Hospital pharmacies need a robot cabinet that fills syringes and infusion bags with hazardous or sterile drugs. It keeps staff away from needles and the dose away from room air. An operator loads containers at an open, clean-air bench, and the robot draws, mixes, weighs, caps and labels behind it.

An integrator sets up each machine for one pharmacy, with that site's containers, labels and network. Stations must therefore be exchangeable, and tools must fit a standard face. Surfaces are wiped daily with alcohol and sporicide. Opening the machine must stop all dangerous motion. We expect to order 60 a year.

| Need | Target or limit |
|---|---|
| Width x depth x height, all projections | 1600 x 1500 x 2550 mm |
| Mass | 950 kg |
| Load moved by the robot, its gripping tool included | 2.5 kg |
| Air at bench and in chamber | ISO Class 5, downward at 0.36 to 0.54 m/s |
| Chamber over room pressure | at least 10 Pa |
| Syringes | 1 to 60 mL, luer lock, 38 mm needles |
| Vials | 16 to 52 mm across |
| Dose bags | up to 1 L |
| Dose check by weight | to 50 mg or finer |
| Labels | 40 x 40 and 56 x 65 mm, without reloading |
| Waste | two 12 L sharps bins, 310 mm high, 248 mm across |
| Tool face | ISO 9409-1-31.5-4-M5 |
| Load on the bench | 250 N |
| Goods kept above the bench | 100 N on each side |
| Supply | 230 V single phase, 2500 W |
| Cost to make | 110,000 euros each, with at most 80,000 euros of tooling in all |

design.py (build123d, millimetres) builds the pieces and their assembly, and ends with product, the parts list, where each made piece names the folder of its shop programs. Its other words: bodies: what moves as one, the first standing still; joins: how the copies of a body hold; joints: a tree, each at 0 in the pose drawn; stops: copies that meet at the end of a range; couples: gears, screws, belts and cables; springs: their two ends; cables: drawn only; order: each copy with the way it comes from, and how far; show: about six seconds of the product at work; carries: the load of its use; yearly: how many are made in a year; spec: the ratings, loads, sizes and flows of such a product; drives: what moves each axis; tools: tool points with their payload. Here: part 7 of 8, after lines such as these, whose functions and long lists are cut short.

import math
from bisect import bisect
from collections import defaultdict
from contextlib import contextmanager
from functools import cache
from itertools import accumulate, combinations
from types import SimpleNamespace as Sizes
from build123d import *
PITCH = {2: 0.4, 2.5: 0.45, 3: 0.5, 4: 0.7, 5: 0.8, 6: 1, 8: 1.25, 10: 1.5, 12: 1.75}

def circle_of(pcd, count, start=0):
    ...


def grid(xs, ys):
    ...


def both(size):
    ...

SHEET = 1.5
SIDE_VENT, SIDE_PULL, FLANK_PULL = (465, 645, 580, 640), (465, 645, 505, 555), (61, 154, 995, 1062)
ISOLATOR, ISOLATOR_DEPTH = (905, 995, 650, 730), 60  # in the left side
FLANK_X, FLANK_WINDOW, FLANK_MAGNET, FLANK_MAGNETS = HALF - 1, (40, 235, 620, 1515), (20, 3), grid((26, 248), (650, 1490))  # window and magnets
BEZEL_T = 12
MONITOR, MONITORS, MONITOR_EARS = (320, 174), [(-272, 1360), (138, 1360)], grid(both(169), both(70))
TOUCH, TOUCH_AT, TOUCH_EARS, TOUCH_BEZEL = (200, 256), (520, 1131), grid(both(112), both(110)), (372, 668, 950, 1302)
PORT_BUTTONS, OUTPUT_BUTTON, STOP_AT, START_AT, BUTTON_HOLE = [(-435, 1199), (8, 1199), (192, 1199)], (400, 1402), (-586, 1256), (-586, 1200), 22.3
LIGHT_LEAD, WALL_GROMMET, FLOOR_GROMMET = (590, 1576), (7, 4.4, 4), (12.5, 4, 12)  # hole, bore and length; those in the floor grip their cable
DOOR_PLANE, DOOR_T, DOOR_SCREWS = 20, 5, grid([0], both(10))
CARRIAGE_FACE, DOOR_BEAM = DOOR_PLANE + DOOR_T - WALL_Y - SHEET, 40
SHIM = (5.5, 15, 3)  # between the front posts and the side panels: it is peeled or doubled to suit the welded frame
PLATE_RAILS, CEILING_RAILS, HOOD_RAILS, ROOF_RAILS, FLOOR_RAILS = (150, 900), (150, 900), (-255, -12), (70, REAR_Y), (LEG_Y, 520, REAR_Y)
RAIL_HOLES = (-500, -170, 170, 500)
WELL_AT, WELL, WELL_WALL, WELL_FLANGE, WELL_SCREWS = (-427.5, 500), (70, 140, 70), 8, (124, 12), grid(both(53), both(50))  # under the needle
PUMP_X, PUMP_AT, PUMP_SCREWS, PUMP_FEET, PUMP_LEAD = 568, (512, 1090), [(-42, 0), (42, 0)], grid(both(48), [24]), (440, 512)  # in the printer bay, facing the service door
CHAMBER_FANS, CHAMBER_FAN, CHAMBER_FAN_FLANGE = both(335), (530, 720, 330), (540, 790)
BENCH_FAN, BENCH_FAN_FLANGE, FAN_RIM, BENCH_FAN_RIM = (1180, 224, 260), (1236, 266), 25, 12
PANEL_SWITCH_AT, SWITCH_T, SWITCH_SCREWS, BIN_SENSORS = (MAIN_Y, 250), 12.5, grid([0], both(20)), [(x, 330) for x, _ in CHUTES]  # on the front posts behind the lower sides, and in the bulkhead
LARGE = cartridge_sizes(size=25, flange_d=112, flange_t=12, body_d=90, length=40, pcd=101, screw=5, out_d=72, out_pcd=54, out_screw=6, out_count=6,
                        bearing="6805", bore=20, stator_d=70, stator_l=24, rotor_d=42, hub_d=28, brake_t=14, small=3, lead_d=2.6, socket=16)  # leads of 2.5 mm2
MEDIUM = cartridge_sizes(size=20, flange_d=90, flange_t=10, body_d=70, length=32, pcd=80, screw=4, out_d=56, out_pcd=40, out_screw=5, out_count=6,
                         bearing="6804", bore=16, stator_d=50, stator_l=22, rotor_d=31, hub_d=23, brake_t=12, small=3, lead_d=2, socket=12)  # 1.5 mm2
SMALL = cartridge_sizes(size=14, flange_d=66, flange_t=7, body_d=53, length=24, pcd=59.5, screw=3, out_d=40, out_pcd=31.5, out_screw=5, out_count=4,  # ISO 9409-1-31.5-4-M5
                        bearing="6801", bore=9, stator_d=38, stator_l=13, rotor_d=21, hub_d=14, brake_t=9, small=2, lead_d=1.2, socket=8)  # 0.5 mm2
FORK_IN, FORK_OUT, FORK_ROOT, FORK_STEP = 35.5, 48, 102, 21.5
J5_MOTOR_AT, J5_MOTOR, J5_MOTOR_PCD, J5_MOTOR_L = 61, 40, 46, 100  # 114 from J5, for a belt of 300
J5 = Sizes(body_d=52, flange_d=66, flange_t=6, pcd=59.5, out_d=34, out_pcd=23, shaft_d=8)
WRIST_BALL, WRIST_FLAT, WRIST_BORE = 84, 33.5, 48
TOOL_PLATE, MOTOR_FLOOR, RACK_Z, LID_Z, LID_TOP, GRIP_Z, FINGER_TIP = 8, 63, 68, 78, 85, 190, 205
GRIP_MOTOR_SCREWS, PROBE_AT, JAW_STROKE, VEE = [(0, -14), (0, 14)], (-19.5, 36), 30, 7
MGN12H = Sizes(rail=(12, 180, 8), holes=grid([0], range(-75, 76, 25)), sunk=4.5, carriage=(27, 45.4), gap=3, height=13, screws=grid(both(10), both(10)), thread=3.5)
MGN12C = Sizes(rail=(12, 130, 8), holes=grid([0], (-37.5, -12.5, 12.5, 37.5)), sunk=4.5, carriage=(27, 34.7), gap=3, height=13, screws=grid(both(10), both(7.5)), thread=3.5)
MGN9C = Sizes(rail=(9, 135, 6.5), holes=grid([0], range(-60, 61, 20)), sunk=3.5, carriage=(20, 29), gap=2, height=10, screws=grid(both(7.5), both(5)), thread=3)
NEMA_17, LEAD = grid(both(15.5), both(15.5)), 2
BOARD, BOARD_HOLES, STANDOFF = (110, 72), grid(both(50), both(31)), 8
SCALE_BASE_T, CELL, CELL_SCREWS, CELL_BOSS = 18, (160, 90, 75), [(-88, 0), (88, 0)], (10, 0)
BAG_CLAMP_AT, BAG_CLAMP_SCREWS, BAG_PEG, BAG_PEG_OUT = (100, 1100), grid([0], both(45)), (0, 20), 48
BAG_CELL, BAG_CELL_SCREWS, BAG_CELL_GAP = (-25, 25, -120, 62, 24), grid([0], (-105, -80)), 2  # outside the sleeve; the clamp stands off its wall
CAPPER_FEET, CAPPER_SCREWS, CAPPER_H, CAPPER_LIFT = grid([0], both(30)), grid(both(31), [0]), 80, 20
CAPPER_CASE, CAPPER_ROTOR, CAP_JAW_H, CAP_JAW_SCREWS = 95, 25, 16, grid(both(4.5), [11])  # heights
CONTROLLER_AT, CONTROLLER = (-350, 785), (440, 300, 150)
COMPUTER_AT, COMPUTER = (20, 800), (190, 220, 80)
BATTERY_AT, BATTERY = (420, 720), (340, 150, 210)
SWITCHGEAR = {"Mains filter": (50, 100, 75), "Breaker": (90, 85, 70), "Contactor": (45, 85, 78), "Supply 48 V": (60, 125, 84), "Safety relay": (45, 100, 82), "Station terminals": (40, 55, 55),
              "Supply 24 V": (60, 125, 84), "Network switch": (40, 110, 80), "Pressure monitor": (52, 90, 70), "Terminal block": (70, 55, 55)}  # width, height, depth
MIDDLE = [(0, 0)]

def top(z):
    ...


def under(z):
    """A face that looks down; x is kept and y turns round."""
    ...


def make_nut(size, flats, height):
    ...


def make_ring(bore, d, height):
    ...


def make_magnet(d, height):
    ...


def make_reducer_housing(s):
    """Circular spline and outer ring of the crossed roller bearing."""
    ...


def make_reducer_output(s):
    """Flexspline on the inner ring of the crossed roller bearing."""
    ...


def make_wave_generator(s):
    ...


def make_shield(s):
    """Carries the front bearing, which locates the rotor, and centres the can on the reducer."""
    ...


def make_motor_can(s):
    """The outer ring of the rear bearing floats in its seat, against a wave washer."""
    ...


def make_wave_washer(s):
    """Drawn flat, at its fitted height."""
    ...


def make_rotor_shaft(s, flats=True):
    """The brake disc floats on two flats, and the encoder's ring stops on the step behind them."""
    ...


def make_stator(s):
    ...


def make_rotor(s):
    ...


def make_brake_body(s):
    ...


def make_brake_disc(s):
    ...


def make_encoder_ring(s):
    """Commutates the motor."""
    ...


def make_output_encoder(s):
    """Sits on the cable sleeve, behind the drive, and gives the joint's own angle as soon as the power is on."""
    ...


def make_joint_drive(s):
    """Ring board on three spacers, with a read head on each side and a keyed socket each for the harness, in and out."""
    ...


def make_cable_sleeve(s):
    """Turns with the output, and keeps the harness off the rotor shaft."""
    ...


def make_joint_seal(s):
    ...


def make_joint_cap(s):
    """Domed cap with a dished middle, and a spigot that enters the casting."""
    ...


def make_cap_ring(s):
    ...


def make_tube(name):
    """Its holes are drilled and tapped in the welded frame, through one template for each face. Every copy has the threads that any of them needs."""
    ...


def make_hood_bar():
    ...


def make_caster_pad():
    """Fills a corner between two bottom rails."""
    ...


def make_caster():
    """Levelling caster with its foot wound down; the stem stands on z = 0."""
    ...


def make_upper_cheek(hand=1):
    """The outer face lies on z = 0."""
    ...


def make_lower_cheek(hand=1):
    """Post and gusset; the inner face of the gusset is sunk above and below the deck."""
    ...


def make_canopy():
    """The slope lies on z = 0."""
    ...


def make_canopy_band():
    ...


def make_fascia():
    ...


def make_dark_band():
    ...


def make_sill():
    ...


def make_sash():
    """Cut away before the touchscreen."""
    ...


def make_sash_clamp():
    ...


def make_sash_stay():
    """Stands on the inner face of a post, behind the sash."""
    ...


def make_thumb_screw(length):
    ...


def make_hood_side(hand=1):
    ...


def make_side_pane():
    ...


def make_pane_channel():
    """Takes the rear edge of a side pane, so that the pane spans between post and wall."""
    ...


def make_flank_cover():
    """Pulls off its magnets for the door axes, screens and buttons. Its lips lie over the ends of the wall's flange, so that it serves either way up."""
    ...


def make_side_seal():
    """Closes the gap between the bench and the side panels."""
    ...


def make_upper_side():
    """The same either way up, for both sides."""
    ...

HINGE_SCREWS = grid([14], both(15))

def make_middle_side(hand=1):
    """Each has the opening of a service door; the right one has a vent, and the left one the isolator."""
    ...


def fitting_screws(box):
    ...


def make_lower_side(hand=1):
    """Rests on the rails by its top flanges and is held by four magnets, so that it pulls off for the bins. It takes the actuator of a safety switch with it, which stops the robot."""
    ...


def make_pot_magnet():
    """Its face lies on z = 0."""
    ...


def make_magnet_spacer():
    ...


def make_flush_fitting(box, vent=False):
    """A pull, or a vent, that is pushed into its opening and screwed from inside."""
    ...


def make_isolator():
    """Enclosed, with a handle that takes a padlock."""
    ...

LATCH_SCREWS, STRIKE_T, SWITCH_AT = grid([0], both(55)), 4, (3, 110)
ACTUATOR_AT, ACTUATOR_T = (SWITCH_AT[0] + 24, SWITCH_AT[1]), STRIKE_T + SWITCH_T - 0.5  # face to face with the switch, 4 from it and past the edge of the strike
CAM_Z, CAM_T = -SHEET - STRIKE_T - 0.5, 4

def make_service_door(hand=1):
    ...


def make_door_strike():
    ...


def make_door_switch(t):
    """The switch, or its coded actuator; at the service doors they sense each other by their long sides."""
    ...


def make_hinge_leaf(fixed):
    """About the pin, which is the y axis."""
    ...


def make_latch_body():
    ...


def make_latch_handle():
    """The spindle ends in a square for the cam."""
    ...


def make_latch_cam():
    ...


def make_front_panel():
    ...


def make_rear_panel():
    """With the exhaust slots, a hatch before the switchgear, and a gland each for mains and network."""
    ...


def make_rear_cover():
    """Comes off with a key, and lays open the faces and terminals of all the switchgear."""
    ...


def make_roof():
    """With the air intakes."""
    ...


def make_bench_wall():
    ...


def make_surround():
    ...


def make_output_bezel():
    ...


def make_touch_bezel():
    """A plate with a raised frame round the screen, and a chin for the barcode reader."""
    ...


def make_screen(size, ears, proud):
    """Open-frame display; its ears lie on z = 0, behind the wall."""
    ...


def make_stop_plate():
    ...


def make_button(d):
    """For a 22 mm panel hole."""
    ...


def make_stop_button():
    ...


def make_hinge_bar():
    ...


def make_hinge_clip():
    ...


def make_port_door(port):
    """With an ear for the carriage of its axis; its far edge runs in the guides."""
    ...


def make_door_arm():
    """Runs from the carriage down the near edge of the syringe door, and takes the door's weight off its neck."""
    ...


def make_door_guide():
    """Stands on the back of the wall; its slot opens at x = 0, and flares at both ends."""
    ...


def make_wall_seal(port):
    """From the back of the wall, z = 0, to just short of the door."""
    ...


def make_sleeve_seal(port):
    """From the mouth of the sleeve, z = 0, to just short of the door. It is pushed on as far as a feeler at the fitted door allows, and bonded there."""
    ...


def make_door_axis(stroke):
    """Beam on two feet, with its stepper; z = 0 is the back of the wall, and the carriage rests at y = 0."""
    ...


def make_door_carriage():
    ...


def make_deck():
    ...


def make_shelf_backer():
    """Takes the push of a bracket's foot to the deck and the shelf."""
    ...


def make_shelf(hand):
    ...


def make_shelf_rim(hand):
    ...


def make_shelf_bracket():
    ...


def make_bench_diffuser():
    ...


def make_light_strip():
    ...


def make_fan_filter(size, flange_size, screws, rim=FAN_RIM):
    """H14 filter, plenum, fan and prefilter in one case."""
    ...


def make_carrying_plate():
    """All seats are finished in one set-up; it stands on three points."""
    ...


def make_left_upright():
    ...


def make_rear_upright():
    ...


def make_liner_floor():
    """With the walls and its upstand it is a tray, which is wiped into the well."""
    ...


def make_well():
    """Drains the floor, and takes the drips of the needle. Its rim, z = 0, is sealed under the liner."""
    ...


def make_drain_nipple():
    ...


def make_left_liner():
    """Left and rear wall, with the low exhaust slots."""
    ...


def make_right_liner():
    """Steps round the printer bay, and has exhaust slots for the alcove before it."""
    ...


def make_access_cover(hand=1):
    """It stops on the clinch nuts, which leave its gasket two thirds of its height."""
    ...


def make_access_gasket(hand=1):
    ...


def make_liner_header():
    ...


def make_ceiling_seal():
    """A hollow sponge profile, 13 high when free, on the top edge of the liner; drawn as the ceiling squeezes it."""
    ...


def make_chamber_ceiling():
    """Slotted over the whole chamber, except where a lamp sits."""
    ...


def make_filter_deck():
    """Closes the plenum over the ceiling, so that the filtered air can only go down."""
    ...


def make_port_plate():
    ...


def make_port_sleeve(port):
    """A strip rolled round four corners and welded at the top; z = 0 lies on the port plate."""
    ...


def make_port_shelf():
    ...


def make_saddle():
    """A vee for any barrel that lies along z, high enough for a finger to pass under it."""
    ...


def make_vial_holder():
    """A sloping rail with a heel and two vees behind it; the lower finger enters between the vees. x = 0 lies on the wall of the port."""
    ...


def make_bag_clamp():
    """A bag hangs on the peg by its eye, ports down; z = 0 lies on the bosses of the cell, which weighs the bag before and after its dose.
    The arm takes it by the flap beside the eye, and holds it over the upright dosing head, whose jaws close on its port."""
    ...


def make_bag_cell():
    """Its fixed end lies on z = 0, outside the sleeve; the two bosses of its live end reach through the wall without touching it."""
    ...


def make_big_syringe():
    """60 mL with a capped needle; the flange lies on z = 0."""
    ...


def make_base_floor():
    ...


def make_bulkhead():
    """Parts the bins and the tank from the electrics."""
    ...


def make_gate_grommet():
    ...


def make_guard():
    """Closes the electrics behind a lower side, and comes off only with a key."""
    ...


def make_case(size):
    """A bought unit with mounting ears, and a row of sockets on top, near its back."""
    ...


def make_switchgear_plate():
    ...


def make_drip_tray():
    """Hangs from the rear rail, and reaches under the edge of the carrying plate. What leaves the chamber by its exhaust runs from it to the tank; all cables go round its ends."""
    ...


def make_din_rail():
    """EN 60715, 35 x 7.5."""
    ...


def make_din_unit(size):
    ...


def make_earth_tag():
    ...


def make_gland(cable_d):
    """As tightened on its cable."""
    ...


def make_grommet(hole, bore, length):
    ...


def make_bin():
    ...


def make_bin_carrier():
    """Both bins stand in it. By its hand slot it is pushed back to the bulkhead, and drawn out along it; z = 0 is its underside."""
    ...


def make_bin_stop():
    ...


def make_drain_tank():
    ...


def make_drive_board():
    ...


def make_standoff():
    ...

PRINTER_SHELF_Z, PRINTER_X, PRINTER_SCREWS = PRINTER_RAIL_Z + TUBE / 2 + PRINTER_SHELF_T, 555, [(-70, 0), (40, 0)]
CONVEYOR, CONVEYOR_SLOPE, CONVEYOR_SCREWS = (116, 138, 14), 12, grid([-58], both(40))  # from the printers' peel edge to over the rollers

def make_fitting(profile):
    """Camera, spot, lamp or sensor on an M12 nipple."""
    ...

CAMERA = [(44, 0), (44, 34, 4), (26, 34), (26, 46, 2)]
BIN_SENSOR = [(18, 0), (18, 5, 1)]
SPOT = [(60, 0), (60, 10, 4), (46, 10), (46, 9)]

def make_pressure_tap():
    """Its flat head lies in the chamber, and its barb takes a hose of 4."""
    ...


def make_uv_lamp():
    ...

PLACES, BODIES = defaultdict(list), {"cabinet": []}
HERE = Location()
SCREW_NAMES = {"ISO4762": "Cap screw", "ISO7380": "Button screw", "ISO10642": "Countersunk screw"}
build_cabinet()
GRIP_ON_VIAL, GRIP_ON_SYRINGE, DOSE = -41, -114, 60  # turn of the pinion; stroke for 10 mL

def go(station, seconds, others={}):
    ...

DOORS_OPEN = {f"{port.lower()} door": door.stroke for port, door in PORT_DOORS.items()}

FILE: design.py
SHOW = [
    {"light": True, "move": DOORS_OPEN, "seconds": 1},
    {"move": {**dict.fromkeys(DOORS_OPEN, 0), "cap grip": -57}, "seconds": 1},
    go("drawn back", 0.5, {"store": 36, "capper lift": CAPPER_LIFT}),
    go("folded right", 0.5, {"cap spindle": 720}),
    go("before the vial port", 0.3, {"capper lift": 0, "cap grip": 0}),
    go("inside the vial port", 0.2),
    go("at the vial", 0.2),
    {"move": {"grip": GRIP_ON_VIAL}, "seconds": 0.3},
    go("inside the vial port", 0.2),
    go("before the vial port", 0.2),
    go("folded right", 0.3),
    go("before a mixer", 1.2, {"plunger": DOSE, "mixer 1": 30, "mixer 2": 360}),
    go("at a mixer", 0.4, {"mixer 1 jaw 1": 11, "mixer 1 jaw 2": 11}),
    go("before a mixer", 0.4, {"grip": 0}),
    go("folded left", 1.5, {"tilt": -180, "mixer 1": 750, "mixer 2": 1080}),
    go("beside the dosing head", 0.8, {"insertion": 60}),
    go("before the syringe", 0.3),
    go("at the syringe", 0.3),
    {"move": {"grip": GRIP_ON_SYRINGE}, "seconds": 0.5},
]


# ---------------------------------------------------------------- materials and finishes

S235, DC01, SS303, SS304, SS316, SS420, SS430 = "mild steel S235", "steel DC01", "stainless steel 303", "stainless steel 304", "stainless steel 316", "stainless steel 420", "stainless steel 430"
AL, AL_SHEET, CAST = "aluminium 6061-T6", "aluminium 5052-H32", "aluminium A356"
POM, PC, PVC, PA12, FR4, EPDM, FOAM = "acetal (POM)", "PC", "PVC", "PA12", "FR4", "rubber EPDM", "foam"
LIGHT_GREY, SILVER_GREY, MID_GREY, DARK_GREY, FRAME_GREY, ARM_WHITE = "#dcdcdd paint", "#bdbdc0 paint", "#8c8c90 paint", "#5d5d60 paint", "#46484c paint", "#f1f0ea paint"
PAD_GREY = "#d8d8d8 rubber"
BLACK_PLASTIC, WHITE_PLASTIC, ALUMINIUM, STAINLESS, BRUSHED, MIRROR = "#1b1c1e plastic", "#f0f0ec plastic", "aluminium", "stainless steel", "brushed stainless steel", "polished stainless steel"


def made(material, finish):
    return {"material": material, "finish": finish}


def bought(what, finish, grams, material=None, threads=None, prop=None):
    words = {"bought": what, "finish": finish, "grams": grams, "material": material, "threads": threads, "prop": prop}
    return {word: value for word, value in words.items() if value}


def male(d, end, pitch=None):
    return [{"male": True, "d": d, "pitch": pitch or PITCH[d], "from": [0, 0, 0], "to": [0, 0, end]}]


def female(face, points, d, depth, pitch=None):
    ends = [[[round(v, 3) for v in (face * Pos(x, y, z)).position] for z in (0, -depth)] for x, y in points]
    return [{"male": False, "d": d, "pitch": pitch or PITCH[d], "from": mouth, "to": floor} for mouth, floor in ends]


def fitted(name, piece):
    return [place * piece for place in PLACES[name]]


PIECES = {
    # frame and base
    "Bottom rail": made(S235, FRAME_GREY),
    "Leg": made(S235, FRAME_GREY),
    "Post": made(S235, FRAME_GREY),
    "Short rail": made(S235, FRAME_GREY),
    "Side rail": made(S235, FRAME_GREY),
    "Hood rail": made(S235, FRAME_GREY),
    "Top rail": made(S235, FRAME_GREY),
    "Plate rail": made(S235, FRAME_GREY),
    "Cross rail": made(S235, FRAME_GREY),
    "Hood bar": made(S235, FRAME_GREY),
    "Caster pad": made(S235, FRAME_GREY),
    "Caster": bought("levelling caster 63 mm, 500 kg, M12 stem", "zinc steel", 1400, "steel", male(12, 14)),
    "Base floor": made(DC01, FRAME_GREY),
    "Bulkhead": made(DC01, FRAME_GREY),
    "Gate grommet": bought("oval cable grommet with a slit membrane, for a 120 x 22 slot", "black rubber", 8, EPDM),
    "Guard": made(DC01, FRAME_GREY),
    "Waste bin": bought("sharps bin 12 L", "yellow plastic", 600, "PP"),
    "Bin carrier": made(SS304, STAINLESS),
    "Bin stop": bought("rubber buffer 20 x 20 with a stud M5", "black rubber", 12, "rubber NBR", male(5, -6)),
    "Drain tank": bought("drain canister 6 L with a float switch in its cap", "white plastic", 480, "PP"),
    "Drip tray": made(PVC, WHITE_PLASTIC),
    "Bin sensor": bought("optical proximity sensor 24 V, 200 range, M12", "black plastic", 15, "PA6", male(12, -12)),
    "Arm controller": bought("six-axis motion controller 230 V with 48 V 1500 W drive supply, 24 V logic input and safe torque off", "dark grey paint", 14000),
    "Computer": bought("fanless computer 24 V 60 W with CAN port", "black paint", 3200),
    "Backup battery": bought("uninterruptible supply 230 V 1000 VA", "black paint", 13000),
    "Switchgear plate": made(S235, FRAME_GREY),
    "DIN rail": bought("DIN rail EN 60715 35 x 7.5, 720 long", "zinc steel", 235, "steel"),
    "Isolator": bought("enclosed lockable isolator 4-pole 230 V 25 A, for flush mounting", "#f2c200 plastic", 320, "PA6", female(top(5), fitting_screws(ISOLATOR), 4, 5)),
    "Mains filter": bought("mains filter 230 V 16 A, with DIN rail clip", "light grey plastic", 450),
    "Breaker": bought("residual current device 30 mA with circuit breakers 230 V C10, C6, C4, with DIN rail clip", "light grey plastic", 560),
    "Contactor": bought("contactor 18 A with mirror contact, coil 24 V, with DIN rail clip", "light grey plastic", 400),
    "Safety relay": bought("safety controller 24 V with two zones, eight two-channel inputs and four safe outputs, with DIN rail clip", "light grey plastic", 300),
    "Supply 48 V": bought("power supply 230 V to 48 V 5 A, with DIN rail clip", "light grey plastic", 1100),
    "Supply 24 V": bought("power supply 230 V to 24 V 20 A, with DIN rail clip", "light grey plastic", 1200),
    "Network switch": bought("network switch 24 V, 8 ports, four of them with 24 V power over Ethernet, with DIN rail clip", "light grey plastic", 400),
    "Pressure monitor": bought("differential pressure monitor 24 V, four channels of 500 Pa, with display, alarm contacts and network port, with DIN rail clip", "light grey plastic", 260),
    "Terminal block": bought("fused terminal block with earth terminals, with DIN rail clip", "light grey plastic", 220),
    "Station terminals": bought("fused terminal block, with DIN rail clip", "light grey plastic", 140),
    "Earth tag": bought("ring terminal M4", "tin", 1, "copper"),
    "Drive board": made(FR4, "green plastic"),
    "Board spacer": bought("hexagon spacer M3 x 8, male and female", "brass", 2, "brass", male(3, -5) + female(top(STANDOFF), MIDDLE, 3, 6)),
    "Mains gland": bought("cable gland M20 for 7 to 13", "black plastic", 15, "PA6", male(20, -10, 1.5)),
    "Network gland": bought("cable gland M20 for 5 to 9", "black plastic", 15, "PA6", male(20, -10, 1.5)),
    "Gland nut": bought("gland lock nut M20", STAINLESS, 12, SS316, female(top(6), MIDDLE, 20, 6, 1.5)),
    "Floor grommet": bought("sealing grommet for a 12.5 hole and a 4 cable", "black rubber", 2, "silicone"),
    "Wall grommet": bought("cable grommet for a 7 hole", "black rubber", 0.3, "silicone"),
    "Chamber fan filter": bought("fan filter unit H14 with gasket and pressure tapping, 600 m3/h, 230 V 120 W", "aluminium", 22000),
    "Bench fan filter": bought("slim fan filter unit H14 with gasket and pressure tapping, 430 m3/h, 230 V 150 W", "aluminium", 17000),
    # outer panels
    "Left upper cheek": made(AL, LIGHT_GREY),
    "Left lower cheek": made(AL, LIGHT_GREY),
    "Left hood side": made(DC01, MID_GREY),
    "Left middle side": made(DC01, MID_GREY),
    "Left lower side": made(DC01, DARK_GREY),
    "Right upper cheek": made(AL, LIGHT_GREY),
    "Right lower cheek": made(AL, LIGHT_GREY),
    "Right hood side": made(DC01, MID_GREY),
    "Right middle side": made(DC01, MID_GREY),
    "Right lower side": made(DC01, DARK_GREY),
    "Upper side": made(DC01, MID_GREY),
    "Side seal": bought("self-adhesive sponge strip 20 x 28", "#202226 rubber", 150, "foam"),
    "Canopy": made(AL_SHEET, LIGHT_GREY),
    "Canopy band": made(AL_SHEET, SILVER_GREY),
    "Fascia": made(AL_SHEET, LIGHT_GREY),
    "Dark band": made(AL_SHEET, DARK_GREY),
    "Sill": made(DC01, DARK_GREY),
    "Sash": made(PC, "clear"),
    "Sash clamp": made(SS304, STAINLESS),
    "Sash stay": made(POM, BLACK_PLASTIC),
    "Thumb screw": bought("star knob M4 x 16", "black plastic", 9, "steel", male(4, -16)),
    "Side pane": made(PC, "clear"),
    "Pane channel": bought("glazing channel 10 x 10 for a 6 pane, 970 long", STAINLESS, 310, SS304),
    "Flank cover": made(SS430, BRUSHED),
    "Flank pull": bought("flush pull 113 x 67 with brass inserts M4", "white plastic", 50, "ABS", female(top(5), fitting_screws(FLANK_PULL), 4, 5)),
    "Flank magnet": {"bought": "MAGNET 20x3"},
    "Front panel": made(DC01, SILVER_GREY),
    "Rear panel": made(DC01, MID_GREY),
    "Rear cover": made(DC01, MID_GREY),
    "Shim": bought("self-adhesive peelable shim washer 5.5 x 15 x 3", "aluminium", 1.2, AL),
    "Roof": made(DC01, MID_GREY),
    "Pot magnet": bought("pot magnet 25 x 8, countersunk for M5, 25 N on coated sheet", "nickel", 25, "steel"),
    "Magnet spacer": made(AL, ALUMINIUM),
    "Side pull": bought("flush pull 200 x 50 with brass inserts M4", "black plastic", 70, "ABS", female(top(5), fitting_screws(SIDE_PULL), 4, 5)),
    "Side vent": bought("vent grille 200 x 60 with brass inserts M4", "black plastic", 80, "ABS", female(top(5), fitting_screws(SIDE_VENT), 4, 5)),
    "Service door": made(DC01, MID_GREY),
    "Left service door": made(DC01, MID_GREY),
    "Door strike": made(S235, MID_GREY),
    "Door switch": bought("two-channel coded safety switch 24 V, 8 range at its side and 15 at its face", "red plastic", 40),
    "Switch actuator": bought("coded magnet for a safety switch", "red plastic", 35),
    "Hinge leaf": bought("surface hinge 50 x 48", "black paint", 35, "zinc", female(top(-1), HINGE_SCREWS, 4, 5)),
    "Hinge wing": bought("surface hinge 50 x 48", "black paint", 30, "zinc", female(top(-1), [(-x, y) for x, y in HINGE_SCREWS], 4, 5)),
    "Latch body": bought("quarter-turn swing handle with detent", "black plastic", 70, "zinc", female(top(5), LATCH_SCREWS, 4, 5)),
    "Latch handle": bought("quarter-turn swing handle with detent", "black plastic", 60, "zinc", female(under(CAM_Z - CAM_T + 0.2), MIDDLE, 5, 10)),
    "Latch cam": made(SS304, STAINLESS),
    # bench
    "Bench wall": made(SS304, BRUSHED),
    "Surround": made(POM, BLACK_PLASTIC),
    "Output bezel": made(POM, BLACK_PLASTIC),
    "Touch bezel": made(POM, BLACK_PLASTIC),
    "Hinge bar": made(POM, "#3b3e44 plastic"),
    "Hinge clip": made(SS304, STAINLESS),
    "Stop plate": made(POM, BLACK_PLASTIC),
    "Monitor": bought("open-frame monitor 14 inch, 24 V 12 W", "#8f9bbd plastic", 1400),
    "Touchscreen": bought("open-frame touchscreen 12 inch with barcode reader, 24 V 15 W", "#e6f2ec plastic", 1700),
    "Port button": bought("stainless push button 22 mm, 24 V", STAINLESS, 45, SS304, male(22, -24, 1)),
    "Start button": bought("lit push button 22 mm, 24 V", "#35c46a plastic", 45, SS304, male(22, -24, 1)),
    "Stop button": bought("emergency stop button 22 mm, two break contacts", "#d8321e plastic", 70, "PA6", male(22, -22, 1)),
    "Stop collar": bought("emergency stop collar 60 mm", "#f2c200 plastic", 3, "PC"),
    "Button nut": bought("ring nut M22 x 1", "brass", 5, "brass", female(top(4), MIDDLE, 22, 4, 1)),
    "Syringe door": made(PC, "clear"),
    "Bag door": made(PC, "clear"),
    "Vial door": made(PC, "clear"),
    "Output door": made(PC, "clear"),
    "Door arm": made(SS304, STAINLESS),
    "Door guide": made(POM, BLACK_PLASTIC),
    "Syringe wall seal": bought("self-adhesive lip profile 5 x 7.5, 1080 long", "black rubber", 38, "silicone"),
    "Syringe sleeve seal": bought("self-adhesive edge profile with a lip, 1080 long", "black rubber", 32, "silicone"),
    "Bag wall seal": bought("self-adhesive lip profile 5 x 7.5, 1220 long", "black rubber", 43, "silicone"),
    "Bag sleeve seal": bought("self-adhesive edge profile with a lip, 1220 long", "black rubber", 37, "silicone"),
    "Vial wall seal": bought("self-adhesive lip profile 5 x 7.5, 700 long", "black rubber", 25, "silicone"),
    "Vial sleeve seal": bought("self-adhesive edge profile with a lip, 700 long", "black rubber", 21, "silicone"),
    "Output wall seal": bought("self-adhesive lip profile 5 x 7.5, 540 long", "black rubber", 19, "silicone"),
    "Output sleeve seal": bought("self-adhesive edge profile with a lip, 540 long", "black rubber", 16, "silicone"),
    "Door axis 100": bought("belt linear actuator, 100 stroke, with stepper motor 24 V 1 A, holding brake and safety limit switch", "aluminium", 700),
    "Door carriage 100": bought("belt linear actuator, 100 stroke, with stepper motor 24 V 1 A, holding brake and safety limit switch", "aluminium", 50, AL, female(under(CARRIAGE_FACE), DOOR_SCREWS, 4, 8)),
    "Door axis 215": bought("belt linear actuator, 215 stroke, with stepper motor 24 V 1 A, holding brake and safety limit switch", "aluminium", 700),
    "Door carriage 215": bought("belt linear actuator, 215 stroke, with stepper motor 24 V 1 A, holding brake and safety limit switch", "aluminium", 50, AL, female(under(CARRIAGE_FACE), DOOR_SCREWS, 4, 8)),
    "Door axis 490": bought("belt linear actuator, 490 stroke, with stepper motor 24 V 1 A, holding brake and safety limit switch", "aluminium", 950),
    "Door carriage 490": bought("belt linear actuator, 490 stroke, with stepper motor 24 V 1 A, holding brake and safety limit switch", "aluminium", 50, AL, female(under(CARRIAGE_FACE), DOOR_SCREWS, 4, 8)),
    "Deck": made(SS304, BRUSHED),
    "Left shelf": made(SS304, BRUSHED),
    "Left shelf rim": made(SS304, BRUSHED),
    "Right shelf": made(SS304, BRUSHED),
    "Right shelf rim": made(SS304, BRUSHED),
    "Shelf backer": made(SS304, STAINLESS),
    "Shelf bracket": made(SS304, BRUSHED),
    "Bench diffuser": made(SS304, BRUSHED),
    "Light strip": bought("LED light bar 1220 long, 24 V 18 W", "white plastic", 380, "PC"),
    # chamber and ports
    "Carrying plate": made(AL, ALUMINIUM),
    "Left upright": made(AL, ALUMINIUM),
    "Rear upright": made(AL, ALUMINIUM),
    "Liner floor": made(SS316, MIRROR),
    "Well": made(PVC, WHITE_PLASTIC),
    "Drain nipple": bought("hose nipple M12 for 8", STAINLESS, 15, SS316, male(12, -WELL_WALL)),
    "Left liner": made(SS316, MIRROR),
    "Right liner": made(SS316, MIRROR),
    "Access cover": made(SS316, MIRROR),
    "Access gasket": made(FOAM, PAD_GREY),
    "Left access cover": made(SS316, MIRROR),
    "Left access gasket": made(FOAM, PAD_GREY),
    "Cover knob": bought("star knob M4 x 6", "black plastic", 8, "steel", male(4, -6)),
    "Liner header": made(SS316, MIRROR),
    "Chamber ceiling": made(SS316, MIRROR),
    "Ceiling seal": bought("self-adhesive hollow sponge profile 7 x 13, 3800 long", "#d8d8d8 rubber", 95, "foam"),
    "Pressure tap": bought("static pressure tapping M12 for a hose of 4", STAINLESS, 16, SS316, male(12, -12)),
    "Filter deck": made(SS304, STAINLESS),
    "Port plate": made(SS304, BRUSHED),
    "Syringe sleeve": made(SS304, BRUSHED),
    "Bag sleeve": made(SS304, BRUSHED),
    "Vial sleeve": made(SS304, BRUSHED),
    "Output sleeve": made(SS304, BRUSHED),
    "Port shelf": made(POM, BLACK_PLASTIC),
    "Saddle": made(POM, WHITE_PLASTIC),
    "Vial holder": made(PA12, ARM_WHITE),
    "Bag clamp": made(PA12, "#1b1c1e paint"),
    "Bag cell": bought("weigh cell 1500 g by 10 mg, 24 V", STAINLESS, 520, AL, female(top(SHEET + BAG_CELL_GAP), BAG_CLAMP_SCREWS, 4, 10) + female(HERE, BAG_CELL_SCREWS, 4, 10)),
    "Capped syringe": bought("syringe 60 mL with capped needle", "#c4cbe0 plastic", 35, "PP", prop=True),
    "Spot": bought("sealed LED spot 24 V 4 W", "white plastic", 70, AL, male(12, -12)),
    "UV lamp": bought("UV-C lamp 24 V 9 W in a sealed holder", "#cfd6e6 plastic", 260, SS304, male(12, -12)),
    "Camera": bought("sealed wide-angle network camera 24 V 3 W", "black paint", 140, AL, male(12, -12)),
    # joint cartridges
    "Reducer housing 25": bought("hollow high-torque strain wave reducer size 25 with crossed roller bearing", "steel", 680, "steel", female(under(-LARGE.length), LARGE.can_screws, LARGE.small, 9)),
    "Reducer output 25": bought("hollow high-torque strain wave reducer size 25 with crossed roller bearing", "steel", 480, "steel", female(HERE, LARGE.outputs, LARGE.out_screw, LARGE.length / 2 - 2)),
    "Wave generator 25": bought("hollow high-torque strain wave reducer size 25 with crossed roller bearing", "steel", 160, "steel"),
    "Stator 25": bought("frameless servo motor 48 V 400 W, 1.27 N m up to 3000 rpm, 6000 rpm at most", "copper", 400, "steel"),
    "Rotor 25": bought("frameless servo motor 48 V 400 W, 1.27 N m up to 3000 rpm, 6000 rpm at most", "blackened steel", 130, "steel"),
    "Brake 25": bought("spring brake 24 V for size 25", "blackened steel", 290, "steel"),
    "Brake disc 25": bought("spring brake 24 V for size 25", "steel", 29, "steel"),
    "Encoder ring 25": bought("absolute encoder ring with clamp hub, for size 25", "black plastic", 20, "steel"),
    "Output encoder 25": bought("absolute encoder ring with clamp hub, for a 19 tube", "black plastic", 8, "steel"),
    "Joint drive 25": bought("ring servo drive 48 V 40 A with two read heads, safe torque off, brake output and a fused way on", "green plastic", 60),
    "Motor can 25": made(AL, ALUMINIUM),
    "Shield 25": made(AL, ALUMINIUM),
    "Rotor shaft 25": made(SS303, STAINLESS),
    "Cable sleeve 25": made(AL, ALUMINIUM),
    "Wave washer 25": bought("wave spring washer for a bearing of 37, 2 high when free, 60 N at 0.8", "blackened steel", 1.5, "spring steel"),
    "Joint seal 25": bought("face lip seal for size 25", "#2a2a2c rubber", 17, "rubber FKM"),
    "Cap O-ring 25": {"bought": "ORING 108x2"},
    "Joint cap 25": made(PA12, ARM_WHITE),
    "Reducer housing 20": bought("hollow strain wave reducer size 20 with crossed roller bearing", "steel", 340, "steel", female(under(-MEDIUM.length), MEDIUM.can_screws, MEDIUM.small, 9)),
    "Reducer output 20": bought("hollow strain wave reducer size 20 with crossed roller bearing", "steel", 240, "steel", female(HERE, MEDIUM.outputs, MEDIUM.out_screw, MEDIUM.length / 2 - 2)),
    "Wave generator 20": bought("hollow strain wave reducer size 20 with crossed roller bearing", "steel", 80, "steel"),
    "Stator 20": bought("frameless servo motor 48 V 200 W, 0.64 N m up to 3000 rpm, 6000 rpm at most", "copper", 190, "steel"),
    "Rotor 20": bought("frameless servo motor 48 V 200 W, 0.64 N m up to 3000 rpm, 6000 rpm at most", "blackened steel", 50, "steel"),
    "Brake 20": bought("spring brake 24 V for size 20", "blackened steel", 140, "steel"),
    "Brake disc 20": bought("spring brake 24 V for size 20", "steel", 14, "steel"),
    "Encoder ring 20": bought("absolute encoder ring with clamp hub, for size 20", "black plastic", 13, "steel"),
    "Output encoder 20": bought("absolute encoder ring with clamp hub, for a 15 tube", "black plastic", 6, "steel"),
    "Joint drive 20": bought("ring servo drive 48 V 20 A with two read heads, safe torque off, brake output and a fused way on", "green plastic", 40),
    "Motor can 20": made(AL, ALUMINIUM),
    "Shield 20": made(AL, ALUMINIUM),
    "Rotor shaft 20": made(SS303, STAINLESS),
    "Cable sleeve 20": made(AL, ALUMINIUM),
    "Wave washer 20": bought("wave spring washer for a bearing of 32, 2 high when free, 45 N at 0.8", "blackened steel", 1.1, "spring steel"),
    "Joint seal 20": bought("face lip seal for size 20", "#2a2a2c rubber", 12, "rubber FKM"),
    "Cap O-ring 20": {"bought": "ORING 86x2"},
    "Joint cap 20": made(PA12, ARM_WHITE),
    "Reducer housing 14": bought("hollow strain wave reducer size 14 with crossed roller bearing, nickel plated", "nickel", 150, "steel", female(under(-SMALL.length), SMALL.can_screws, SMALL.small, 9)),
    "Reducer output 14": bought("hollow strain wave reducer size 14 with crossed roller bearing, nickel plated", "nickel", 90, "steel", female(HERE, SMALL.outputs, SMALL.out_screw, SMALL.length / 2 - 2)),
    "Wave generator 14": bought("hollow strain wave reducer size 14 with crossed roller bearing, nickel plated", "nickel", 30, "steel"),
    "Stator 14": bought("frameless servo motor 48 V 50 W, 0.16 N m up to 3000 rpm, 8000 rpm at most", "copper", 70, "steel"),
    "Rotor 14": bought("frameless servo motor 48 V 50 W, 0.16 N m up to 3000 rpm, 8000 rpm at most", "blackened steel", 14, "steel"),
    "Brake 14": bought("spring brake 24 V for size 14", "blackened steel", 70, "steel"),
    "Brake disc 14": bought("spring brake 24 V for size 14", "steel", 7, "steel"),
    "Encoder ring 14": bought("absolute encoder ring with clamp hub, for size 14", "black plastic", 6, "steel"),
    "Output encoder 14": bought("absolute encoder ring with clamp hub, for a 8 tube", "black plastic", 3, "steel"),
    "Joint drive 14": bought("ring servo drive 48 V 10 A with two read heads, safe torque off, brake output and a fused way on", "green plastic", 20),
    "Motor can 14": made(AL, ALUMINIUM),
    "Shield 14": made(AL, ALUMINIUM),
    "Rotor shaft 14": made(SS303, STAINLESS),
    "Cable sleeve 14": made(AL, ALUMINIUM),
    "Wave washer 14": bought("wave spring washer for a bearing of 21, 2 high when free, 25 N at 0.8", "blackened steel", 0.5, "spring steel"),
    "Slip ring case": bought("capsule slip ring 12.5, 12 ways of 2 A, with flange", "black plastic", 5, "PC"),
    "Slip ring rotor": bought("capsule slip ring 12.5, 12 ways of 2 A, with flange", "black plastic", 2, "PC"),
    "Lead bush": bought("cable grommet sleeve for a 4.8 hole", "black rubber", 0.1, "silicone"),
    "Bearing 6801 inner ring": {"bought": "BEARING 6801"},
    "Bearing 6801 outer ring": {"bought": "BEARING 6801"},
    "Bearing 6804 inner ring": {"bought": "BEARING 6804"},
    "Bearing 6804 outer ring": {"bought": "BEARING 6804"},
    "Bearing 6805 inner ring": {"bought": "BEARING 6805"},
    "Bearing 6805 outer ring": {"bought": "BEARING 6805"},
    "Bearing 6001 inner ring": {"bought": "BEARING 6001"},
    "Bearing 6001 outer ring": {"bought": "BEARING 6001"},
    # arm
    "Arm base": made(CAST, ARM_WHITE),
    "Turret flange": made(AL, ARM_WHITE),
    "Shoulder": made(CAST, ARM_WHITE),
    "Upper arm": made(CAST, ARM_WHITE),
    "Elbow": made(CAST, ARM_WHITE),
    "Forearm": made(CAST, ARM_WHITE),
    "Wrist": made(AL, ARM_WHITE),
    "Fork cover": made(PA12, ARM_WHITE),
    "Fork gasket": made(FOAM, PAD_GREY),
    "Fork plug": bought("blanking plug for a 54 hole in a 7 wall", "white rubber", 12, "silicone"),
    "Bend seal": bought("self-adhesive face lip seal 41 x 48 for a gap of 2.5", "#2a2a2c rubber", 1.5, "rubber FKM"),
    "Flange seal": bought("self-adhesive face lip seal 41 x 48 for a gap of 2", "#2a2a2c rubber", 1.5, "rubber FKM"),
    "Trunnion": made(SS303, STAINLESS),
    "Bend motor plate": made(AL_SHEET, ALUMINIUM),
    "Bend reducer housing": bought("high-torque strain wave reducer size 14, 80:1, with input shaft", "steel", 170, "steel"),
    "Bend reducer output": bought("high-torque strain wave reducer size 14, 80:1, with input shaft", "steel", 80, "steel", female(under(WRIST_FLAT - 1.5 - FORK_OUT), circle_of(J5.out_pcd, 6), 3, 8)),
    "Bend reducer input": bought("high-torque strain wave reducer size 14, 80:1, with input shaft", "steel", 40, "steel"),
    "Bend motor": bought("servo motor 48 V 100 W with drive, brake and absolute encoder", "black paint", 560, AL, female(HERE, circle_of(J5_MOTOR_PCD, 4, 45), 3, 8)),
    "Bend motor shaft": bought("servo motor 48 V 100 W with drive, brake and absolute encoder", "steel", 21, "steel"),
    "Pulley": bought("timing pulley 3 mm pitch, 24 teeth, with keyless clamp bush 8", "aluminium", 9, AL),
    "Belt": bought("timing belt 3 mm pitch, 300 x 6", "black rubber", 4, "rubber CR"),
    "Arm lamp": bought("signal lamp 24 V 1 W, M12", "#f0641e plastic", 14, "PC", male(12, -12)),
    # grippers
    "Tool plate": made(AL, ALUMINIUM),
    "Gripper housing": made(AL, ALUMINIUM),
    "Gripper lid": made(AL, ARM_WHITE),
    "Pinion": made(SS303, STAINLESS),
    "Rack": made(SS303, STAINLESS),
    "Finger": made(AL, ARM_WHITE),
    "Vial finger": made(AL, ARM_WHITE),
    "Grip rail": bought("stainless linear guide MGN12C with two sealed carriages, 130 long", STAINLESS, 85, "steel"),
    "Grip carriage": bought("stainless linear guide MGN12C with two sealed carriages, 130 long", STAINLESS, 34, "steel", female(top(MGN12C.height), MGN12C.screws, 3, MGN12C.thread)),
    "Vee pad": made(EPDM, PAD_GREY),
    "Vial pad": made(EPDM, PAD_GREY),
    "Grip motor": bought("stepper gear motor 24 V 0.7 A, 27:1, with absolute encoder and spring brake", "black paint", 230, "steel", female(top(MOTOR_FLOOR), GRIP_MOTOR_SCREWS, 3, 6)),
    "Grip motor shaft": bought("stepper gear motor 24 V 0.7 A, 27:1, with absolute encoder and spring brake", "steel", 5, "steel"),
    "Key": bought("parallel key DIN 6885 2 x 2 x 6", "steel", 0.2, "steel"),
    "Probe": bought("touch probe 24 V, M5", STAINLESS, 12, SS304, male(5, -6)),
    # dosing head
    "Head plate": made(AL, ALUMINIUM),
    "Head wrap": made(SS316, MIRROR),
    "Head face": made(POM, WHITE_PLASTIC),
    "Head pillar": made(AL, ALUMINIUM),
    "Bar post": made(SS303, STAINLESS),
    "Pedestal": made(AL, ALUMINIUM),
    "Sled": made(AL, ALUMINIUM),
    "Motor bracket": made(AL, ALUMINIUM),
    "Board bracket": made(AL_SHEET, ALUMINIUM),
    "Nut block": made(AL, ALUMINIUM),
    "Plunger slider": made(AL, ALUMINIUM),
    "Hook arm": made(AL, ALUMINIUM),
    "Plunger hook": made(AL, ALUMINIUM),
    "Syringe bar": made(AL, ARM_WHITE),
    "Keeper": made(SS304, STAINLESS),
    "Barrel grip": made(EPDM, PAD_GREY),
    "Guide rail": bought("linear guide MGN12H, 180 long", STAINLESS, 117, "steel"),
    "Guide carriage": bought("linear guide MGN12H, 180 long", STAINLESS, 54, "steel", female(top(MGN12H.height), MGN12H.screws, 3, MGN12H.thread)),
    "Screw motor": bought("NEMA 17 stepper 24 V 1.2 A with absolute encoder, lead screw Tr8x2 and nut", "black paint", 360, AL, female(HERE, NEMA_17, 3, 5)),
    "Lead screw": bought("NEMA 17 stepper 24 V 1.2 A with absolute encoder, lead screw Tr8x2 and nut", STAINLESS, 80, "steel"),
    "Lead nut": bought("NEMA 17 stepper 24 V 1.2 A with absolute encoder, lead screw Tr8x2 and nut", "brass", 12, "brass"),
    "Syringe barrel": bought("syringe 10 mL with needle", "clear", 5, "PP", prop=True),
    "Syringe plunger": bought("syringe 10 mL with needle", "white plastic", 4, "PP", prop=True),
    "Vial": bought("vial 30 mL", "clear", 60, "glass", prop=True),
    # mixers and store
    "Spindle housing": made(AL, ALUMINIUM),
    "Spindle shaft": made(SS303, STAINLESS),
    "Coupling": bought("clamp coupling 12 to 8", "aluminium", 22, AL),
    "Mixer motor": bought("brushless gear motor 24 V 40 W, 10:1, with encoder, drive and index input", "black paint", 480),
    "Mixer motor shaft": bought("brushless gear motor 24 V 40 W, 10:1, with encoder, drive and index input", "steel", 13, "steel"),
    "Store motor": bought("stepper gear motor 24 V 1.2 A, 50:1, with encoder", "black paint", 720),
    "Store motor shaft": bought("stepper gear motor 24 V 1.2 A, 50:1, with encoder", "steel", 13, "steel"),
    "Index sensor": bought("sealed Hall index sensor 24 V", STAINLESS, 45, SS316, male(12, -12)),
    "Index magnet": {"bought": "MAGNET 6x3"},
    "Mixer disc": made(POM, WHITE_PLASTIC),
    "Mixer block": made(POM, BLACK_PLASTIC),
    "Mixer jaw": made(AL, ARM_WHITE),
    "Mixer fork": made(POM, WHITE_PLASTIC),
    "Jaw spring": made(SS304, STAINLESS),
    "Mixer rail": bought("linear guide MGN9C with two carriages, 135 long", STAINLESS, 51, "steel"),
    "Mixer carriage": bought("linear guide MGN9C with two carriages, 135 long", STAINLESS, 16, "steel", female(top(MGN9C.height), MGN9C.screws, 3, MGN9C.thread)),
    "Store disc": made(POM, WHITE_PLASTIC),
    # fixed stations
    "Station post": made(AL, ALUMINIUM),
    "Scale base": made(POM, WHITE_PLASTIC),
    "Weigh cell": bought("weigh cell 1200 g by 1 mg, 24 V", MIRROR, 1900, SS304, female(top(CELL[2] + 12), [CELL_BOSS], 4, 12)),
    "Scale cradle": made(POM, WHITE_PLASTIC),
    "Scale pan": made(POM, WHITE_PLASTIC),
    "Teach plate": made(POM, WHITE_PLASTIC),
    "Target": made(SS303, STAINLESS),
    "Cup bracket": made(AL, ALUMINIUM),
    "Cup seat": made(POM, WHITE_PLASTIC),
    "Cup": made(POM, BLACK_PLASTIC),
    "Cartridge dock": made(POM, WHITE_PLASTIC),
    "Cap cartridge": bought("sterile tray of 21 luer tip caps", WHITE_PLASTIC, 45, "PP", prop=True),
    "Capper lift": bought("guided stepper actuator 24 V 1 A, 20 stroke", "aluminium", 420),
    "Capper table": bought("guided stepper actuator 24 V 1 A, 20 stroke", "aluminium", 90, AL, female(top(CAPPER_H), CAPPER_SCREWS, 5, 8)),
    "Capper case": bought("rack and pinion rotary gripper, servo actuator with brake 24 V 1.5 A: endless turn 0.5 N m, grip 100 N, 14 stroke", "white paint", 650, AL),
    "Capper rotor": bought("rack and pinion rotary gripper, servo actuator with brake 24 V 1.5 A: endless turn 0.5 N m, grip 100 N, 14 stroke", "aluminium", 150, AL),
    "Capper pinion": bought("rack and pinion rotary gripper, servo actuator with brake 24 V 1.5 A: endless turn 0.5 N m, grip 100 N, 14 stroke", "steel", 4, "steel"),
    "Capper slide": bought("rack and pinion rotary gripper, servo actuator with brake 24 V 1.5 A: endless turn 0.5 N m, grip 100 N, 14 stroke", STAINLESS, 15, SS304, female(top(0.2), CAP_JAW_SCREWS, 3, 6.15)),
    "Cap jaw": made(SS303, STAINLESS),
    "Chute": made(POM, WHITE_PLASTIC),
    "Hatch frame": made(POM, WHITE_PLASTIC),
    "Label rail": made(SS304, MIRROR),
    "Label holder": made(PA12, WHITE_PLASTIC),
    "Wiper": made(AL, ALUMINIUM),
    "Wiper spring": made(SS304, STAINLESS),
    "Wiper pin": {"bought": "ISO2338 5x22"},
    "Label roller": made(POM, WHITE_PLASTIC),
    "Shoulder screw": bought("shoulder screw ISO 7379 6 x 20", STAINLESS, 8, SS304, male(5, -8)),
    "Label tray": made(SS304, MIRROR),
    "Label conveyor": bought("vacuum label belt 24 V 10 W with fan and drive", "#e4e0cf plastic", 450, AL, female(under(0), CONVEYOR_SCREWS, 4, 6)),
    "Printer shelf": made(S235, FRAME_GREY),
    "Printer": bought("label print engine 24 V 60 W with peel edge", "dark grey plastic", 2600, "steel", female(top(8), PRINTER_SCREWS, 5, 8)),

    "Pump": bought("peristaltic pump 24 V 25 W with drive", "white plastic", 1100, AL, female(top(7), PUMP_SCREWS, 4, 7)),
    "Pump bracket": made(SS304, STAINLESS),
    "Needle port": bought("hygienic gland M20 with a clamp insert for 7 to 11", STAINLESS, 70, SS316, male(20, -10, 1.5)),
    "Diluent nozzle": bought("sterile pump tube set with a needle of 38 on a stem of 10", "clear", 12, "PP"),
    "Bag hook": made(SS304, STAINLESS),
    "Stock bag": bought("diluent bag 1 L", "clear", 1050, "PP", prop=True),
    # standard parts
    "Dowel pin": {"bought": "ISO2338 5x12"},
    "Foot dowel": {"bought": "ISO2338 6x20"},
    "Stud M5x50": {"bought": "STUD M5x50"},
    "Stud M4x25": {"bought": "STUD M4x25"},
    "Insert M4": {"bought": "INSERT M4x8"},
    # The clinch nuts are the hardened stainless kind that is made for stainless sheet
    "Clinch nut M4": {"bought": "CLINCH M4", "material": SS420, "finish": STAINLESS},
    "Clinch nut M5": {"bought": "CLINCH M5", "material": SS420, "finish": STAINLESS},
    "Nut M4": {"bought": "ISO4032 M4"},
    "Nut M5": {"bought": "ISO4032 M5"},
    "Nut M8": {"bought": "ISO4032 M8"},
    "Washer M3": {"bought": "ISO7089 M3"},
    "Washer M6": {"bought": "ISO7089 M6"},
    "Thin nut M12": {"bought": "ISO4035 M12"},
    **{name: {"bought": f"{kind} {name.split()[-1]}"} for kind, title in SCREW_NAMES.items() for name in PLACES if name.startswith(title)},
}

if __name__ == "__main__":
    assembly = Compound(children=[
        *fitted("Bottom rail", make_tube("Bottom rail")),  # Bottom rail
        *fitted("Leg", make_tube("Leg")),  # Leg
        *fitted("Post", make_tube("Post")),  # Post
        *fitted("Short rail", make_tube("Short rail")),  # Short rail
        *fitted("Side rail", make_tube("Side rail")),  # Side rail
        *fitted("Hood rail", make_tube("Hood rail")),  # Hood rail
        *fitted("Top rail", make_tube("Top rail")),  # Top rail
        *fitted("Plate rail", make_tube("Plate rail")),  # Plate rail
        *fitted("Cross rail", make_tube("Cross rail")),  # Cross rail
        *fitted("Hood bar", make_hood_bar()),  # Hood bar
        *fitted("Caster pad", make_caster_pad()),  # Caster pad
        *fitted("Caster", make_caster()),  # Caster
        *fitted("Base floor", make_base_floor()),  # Base floor
        *fitted("Bulkhead", make_bulkhead()),  # Bulkhead
        *fitted("Gate grommet", make_gate_grommet()),  # Gate grommet
        *fitted("Guard", make_guard()),  # Guard
        *fitted("Waste bin", make_bin()),  # Waste bin
        *fitted("Bin carrier", make_bin_carrier()),  # Bin carrier
        *fitted("Bin stop", make_bin_stop()),  # Bin stop
        *fitted("Drain tank", make_drain_tank()),  # Drain tank
        *fitted("Drip tray", make_drip_tray()),  # Drip tray
        *fitted("Bin sensor", make_fitting(BIN_SENSOR)),  # Bin sensor
        *fitted("Arm controller", make_case(CONTROLLER)),  # Arm controller
        *fitted("Computer", make_case(COMPUTER)),  # Computer
        *fitted("Backup battery", make_case(BATTERY)),  # Backup battery
        *fitted("Switchgear plate", make_switchgear_plate()),  # Switchgear plate
        *fitted("DIN rail", make_din_rail()),  # DIN rail
        *fitted("Isolator", make_isolator()),  # Isolator
        *fitted("Mains filter", make_din_unit(SWITCHGEAR["Mains filter"])),  # Mains filter
        *fitted("Breaker", make_din_unit(SWITCHGEAR["Breaker"])),  # Breaker
        *fitted("Contactor", make_din_unit(SWITCHGEAR["Contactor"])),  # Contactor
        *fitted("Safety relay", make_din_unit(SWITCHGEAR["Safety relay"])),  # Safety relay
        *fitted("Supply 48 V", make_din_unit(SWITCHGEAR["Supply 48 V"])),  # Supply 48 V
        *fitted("Supply 24 V", make_din_unit(SWITCHGEAR["Supply 24 V"])),  # Supply 24 V
        *fitted("Network switch", make_din_unit(SWITCHGEAR["Network switch"])),  # Network switch
        *fitted("Pressure monitor", make_din_unit(SWITCHGEAR["Pressure monitor"])),  # Pressure monitor
        *fitted("Terminal block", make_din_unit(SWITCHGEAR["Terminal block"])),  # Terminal block
        *fitted("Station terminals", make_din_unit(SWITCHGEAR["Station terminals"])),  # Station terminals
        *fitted("Earth tag", make_earth_tag()),  # Earth tag
        *fitted("Drive board", make_drive_board()),  # Drive board
        *fitted("Board spacer", make_standoff()),  # Board spacer
        *fitted("Mains gland", make_gland(10)),  # Mains gland
        *fitted("Network gland", make_gland(6)),  # Network gland
        *fitted("Gland nut", make_nut(20, 26, 6)),  # Gland nut
        *fitted("Floor grommet", make_grommet(*FLOOR_GROMMET)),  # Floor grommet
        *fitted("Wall grommet", make_grommet(*WALL_GROMMET)),  # Wall grommet
        *fitted("Chamber fan filter", make_fan_filter(CHAMBER_FAN, CHAMBER_FAN_FLANGE, grid(both(RAIL_HOLES[-1] - CHAMBER_FANS[1]), both((CEILING_RAILS[1] - CEILING_RAILS[0]) / 2)))),  # Chamber fan filter
        *fitted("Bench fan filter", make_fan_filter(BENCH_FAN, BENCH_FAN_FLANGE, grid(both(RAIL_HOLES[-1]), both((HOOD_RAILS[1] - HOOD_RAILS[0]) / 2)), BENCH_FAN_RIM)),  # Bench fan filter
        *fitted("Left upper cheek", make_upper_cheek(-1)),  # Left upper cheek
        *fitted("Left lower cheek", make_lower_cheek(-1)),  # Left lower cheek
        *fitted("Left hood side", make_hood_side(-1)),  # Left hood side
        *fitted("Left middle side", make_middle_side(-1)),  # Left middle side
        *fitted("Left lower side", make_lower_side(-1)),  # Left lower side
        *fitted("Right upper cheek", make_upper_cheek(1)),  # Right upper cheek
        *fitted("Right lower cheek", make_lower_cheek(1)),  # Right lower cheek
        *fitted("Right hood side", make_hood_side(1)),  # Right hood side
        *fitted("Right middle side", make_middle_side(1)),  # Right middle side
        *fitted("Right lower side", make_lower_side(1)),  # Right lower side
        *fitted("Upper side", make_upper_side()),  # Upper side
        *fitted("Side seal", make_side_seal()),  # Side seal
        *fitted("Canopy", make_canopy()),  # Canopy
        *fitted("Canopy band", make_canopy_band()),  # Canopy band
        *fitted("Fascia", make_fascia()),  # Fascia
        *fitted("Dark band", make_dark_band()),  # Dark band
        *fitted("Sill", make_sill()),  # Sill
        *fitted("Sash", make_sash()),  # Sash
        *fitted("Sash clamp", make_sash_clamp()),  # Sash clamp
        *fitted("Sash stay", make_sash_stay()),  # Sash stay
        *fitted("Thumb screw", make_thumb_screw(16)),  # Thumb screw
        *fitted("Side pane", make_side_pane()),  # Side pane
        *fitted("Pane channel", make_pane_channel()),  # Pane channel
        *fitted("Flank cover", make_flank_cover()),  # Flank cover
        *fitted("Flank pull", make_flush_fitting(FLANK_PULL)),  # Flank pull
        *fitted("Flank magnet", make_magnet(*FLANK_MAGNET)),  # Flank magnet
        *fitted("Front panel", make_front_panel()),  # Front panel
        *fitted("Rear panel", make_rear_panel()),  # Rear panel
        *fitted("Rear cover", make_rear_cover()),  # Rear cover
        *fitted("Shim", make_ring(*SHIM)),  # Shim
        *fitted("Roof", make_roof()),  # Roof
        *fitted("Pot magnet", make_pot_magnet()),  # Pot magnet
        *fitted("Magnet spacer", make_magnet_spacer()),  # Magnet spacer
        *fitted("Side pull", make_flush_fitting(SIDE_PULL)),  # Side pull
        *fitted("Side vent", make_flush_fitting(SIDE_VENT, vent=True)),  # Side vent
        *fitted("Service door", make_service_door()),  # Service door
        *fitted("Left service door", make_service_door(-1)),  # Left service door
        *fitted("Door strike", make_door_strike()),  # Door strike
        *fitted("Door switch", make_door_switch(SWITCH_T)),  # Door switch
        *fitted("Switch actuator", make_door_switch(ACTUATOR_T)),  # Switch actuator
        *fitted("Hinge leaf", make_hinge_leaf(True)),  # Hinge leaf
        *fitted("Hinge wing", make_hinge_leaf(False)),  # Hinge wing
        *fitted("Latch body", make_latch_body()),  # Latch body
        *fitted("Latch handle", make_latch_handle()),  # Latch handle
        *fitted("Latch cam", make_latch_cam()),  # Latch cam
        *fitted("Bench wall", make_bench_wall()),  # Bench wall
        *fitted("Surround", make_surround()),  # Surround
        *fitted("Output bezel", make_output_bezel()),  # Output bezel
        *fitted("Touch bezel", make_touch_bezel()),  # Touch bezel
        *fitted("Hinge bar", make_hinge_bar()),  # Hinge bar
        *fitted("Hinge clip", make_hinge_clip()),  # Hinge clip
        *fitted("Stop plate", make_stop_plate()),  # Stop plate
        *fitted("Monitor", make_screen(MONITOR, MONITOR_EARS, SHEET + BEZEL_T - 1)),  # Monitor
        *fitted("Touchscreen", make_screen(TOUCH, TOUCH_EARS, SHEET + 24)),  # Touchscreen
        *fitted("Port button", make_button(28)),  # Port button
        *fitted("Start button", make_button(28)),  # Start button
        *fitted("Stop button", make_stop_button()),  # Stop button
        *fitted("Stop collar", make_ring(BUTTON_HOLE, 60, 1)),  # Stop collar
        *fitted("Button nut", make_nut(22, 26, 4)),  # Button nut
        *fitted("Syringe door", make_port_door("Syringe")),  # Syringe door
        *fitted("Bag door", make_port_door("Bag")),  # Bag door
        *fitted("Vial door", make_port_door("Vial")),  # Vial door
        *fitted("Output door", make_port_door("Output")),  # Output door
        *fitted("Door arm", make_door_arm()),  # Door arm
        *fitted("Door guide", make_door_guide()),  # Door guide
        *fitted("Syringe wall seal", make_wall_seal("Syringe")),  # Syringe wall seal
        *fitted("Syringe sleeve seal", make_sleeve_seal("Syringe")),  # Syringe sleeve seal
        *fitted("Bag wall seal", make_wall_seal("Bag")),  # Bag wall seal
        *fitted("Bag sleeve seal", make_sleeve_seal("Bag")),  # Bag sleeve seal
        *fitted("Vial wall seal", make_wall_seal("Vial")),  # Vial wall seal
        *fitted("Vial sleeve seal", make_sleeve_seal("Vial")),  # Vial sleeve seal
        *fitted("Output wall seal", make_wall_seal("Output")),  # Output wall seal
        *fitted("Output sleeve seal", make_sleeve_seal("Output")),  # Output sleeve seal
        *fitted("Door axis 100", make_door_axis(100)),  # Door axis 100
        *fitted("Door carriage 100", make_door_carriage()),  # Door carriage 100
        *fitted("Door axis 215", make_door_axis(215)),  # Door axis 215
        *fitted("Door carriage 215", make_door_carriage()),  # Door carriage 215
        *fitted("Door axis 490", make_door_axis(490)),  # Door axis 490
        *fitted("Door carriage 490", make_door_carriage()),  # Door carriage 490
        *fitted("Deck", make_deck()),  # Deck
        *fitted("Left shelf", make_shelf(-1)),  # Left shelf
        *fitted("Left shelf rim", make_shelf_rim(-1)),  # Left shelf rim
        *fitted("Right shelf", make_shelf(1)),  # Right shelf
        *fitted("Right shelf rim", make_shelf_rim(1)),  # Right shelf rim
        *fitted("Shelf backer", make_shelf_backer()),  # Shelf backer
        *fitted("Shelf bracket", make_shelf_bracket()),  # Shelf bracket
        *fitted("Bench diffuser", make_bench_diffuser()),  # Bench diffuser
        *fitted("Light strip", make_light_strip()),  # Light strip
        *fitted("Carrying plate", make_carrying_plate()),  # Carrying plate
        *fitted("Left upright", make_left_upright()),  # Left upright
        *fitted("Rear upright", make_rear_upright()),  # Rear upright
        *fitted("Liner floor", make_liner_floor()),  # Liner floor
        *fitted("Well", make_well()),  # Well
        *fitted("Drain nipple", make_drain_nipple()),  # Drain nipple
        *fitted("Left liner", make_left_liner()),  # Left liner
        *fitted("Right liner", make_right_liner()),  # Right liner
        *fitted("Access cover", make_access_cover()),  # Access cover
        *fitted("Access gasket", make_access_gasket()),  # Access gasket
        *fitted("Left access cover", make_access_cover(-1)),  # Left access cover
        *fitted("Left access gasket", make_access_gasket(-1)),  # Left access gasket
        *fitted("Cover knob", make_thumb_screw(6)),  # Cover knob
        *fitted("Liner header", make_liner_header()),  # Liner header
        *fitted("Chamber ceiling", make_chamber_ceiling()),  # Chamber ceiling
        *fitted("Ceiling seal", make_ceiling_seal()),  # Ceiling seal
        *fitted("Pressure tap", make_pressure_tap()),  # Pressure tap
        *fitted("Filter deck", make_filter_deck()),  # Filter deck
        *fitted("Port plate", make_port_plate()),  # Port plate
        *fitted("Syringe sleeve", make_port_sleeve("Syringe")),  # Syringe sleeve
        *fitted("Bag sleeve", make_port_sleeve("Bag")),  # Bag sleeve
        *fitted("Vial sleeve", make_port_sleeve("Vial")),  # Vial sleeve
        *fitted("Output sleeve", make_port_sleeve("Output")),  # Output sleeve
        *fitted("Port shelf", make_port_shelf()),  # Port shelf
        *fitted("Saddle", make_saddle()),  # Saddle
        *fitted("Vial holder", make_vial_holder()),  # Vial holder
        *fitted("Bag clamp", make_bag_clamp()),  # Bag clamp
        *fitted("Bag cell", make_bag_cell()),  # Bag cell
        *fitted("Capped syringe", make_big_syringe()),  # Capped syringe
        *fitted("Spot", make_fitting(SPOT)),  # Spot
        *fitted("UV lamp", make_uv_lamp()),  # UV lamp
        *fitted("Camera", make_fitting(CAMERA)),  # Camera
        *fitted("Reducer housing 25", make_reducer_housing(LARGE)),  # Reducer housing 25
        *fitted("Reducer output 25", make_reducer_output(LARGE)),  # Reducer output 25
        *fitted("Wave generator 25", make_wave_generator(LARGE)),  # Wave generator 25
        *fitted("Stator 25", make_stator(LARGE)),  # Stator 25
        *fitted("Rotor 25", make_rotor(LARGE)),  # Rotor 25
        *fitted("Brake 25", make_brake_body(LARGE)),  # Brake 25
        *fitted("Brake disc 25", make_brake_disc(LARGE)),  # Brake disc 25
        *fitted("Encoder ring 25", make_encoder_ring(LARGE)),  # Encoder ring 25
        *fitted("Output encoder 25", make_output_encoder(LARGE)),  # Output encoder 25
        *fitted("Joint drive 25", make_joint_drive(LARGE)),  # Joint drive 25
        *fitted("Motor can 25", make_motor_can(LARGE)),  # Motor can 25
        *fitted("Shield 25", make_shield(LARGE)),  # Shield 25
        *fitted("Rotor shaft 25", make_rotor_shaft(LARGE)),  # Rotor shaft 25
        *fitted("Cable sleeve 25", make_cable_sleeve(LARGE)),  # Cable sleeve 25
        *fitted("Wave washer 25", make_wave_washer(LARGE)),  # Wave washer 25
        *fitted("Joint seal 25", make_joint_seal(LARGE)),  # Joint seal 25
        *fitted("Cap O-ring 25", make_cap_ring(LARGE)),  # Cap O-ring 25
        *fitted("Joint cap 25", make_joint_cap(LARGE)),  # Joint cap 25
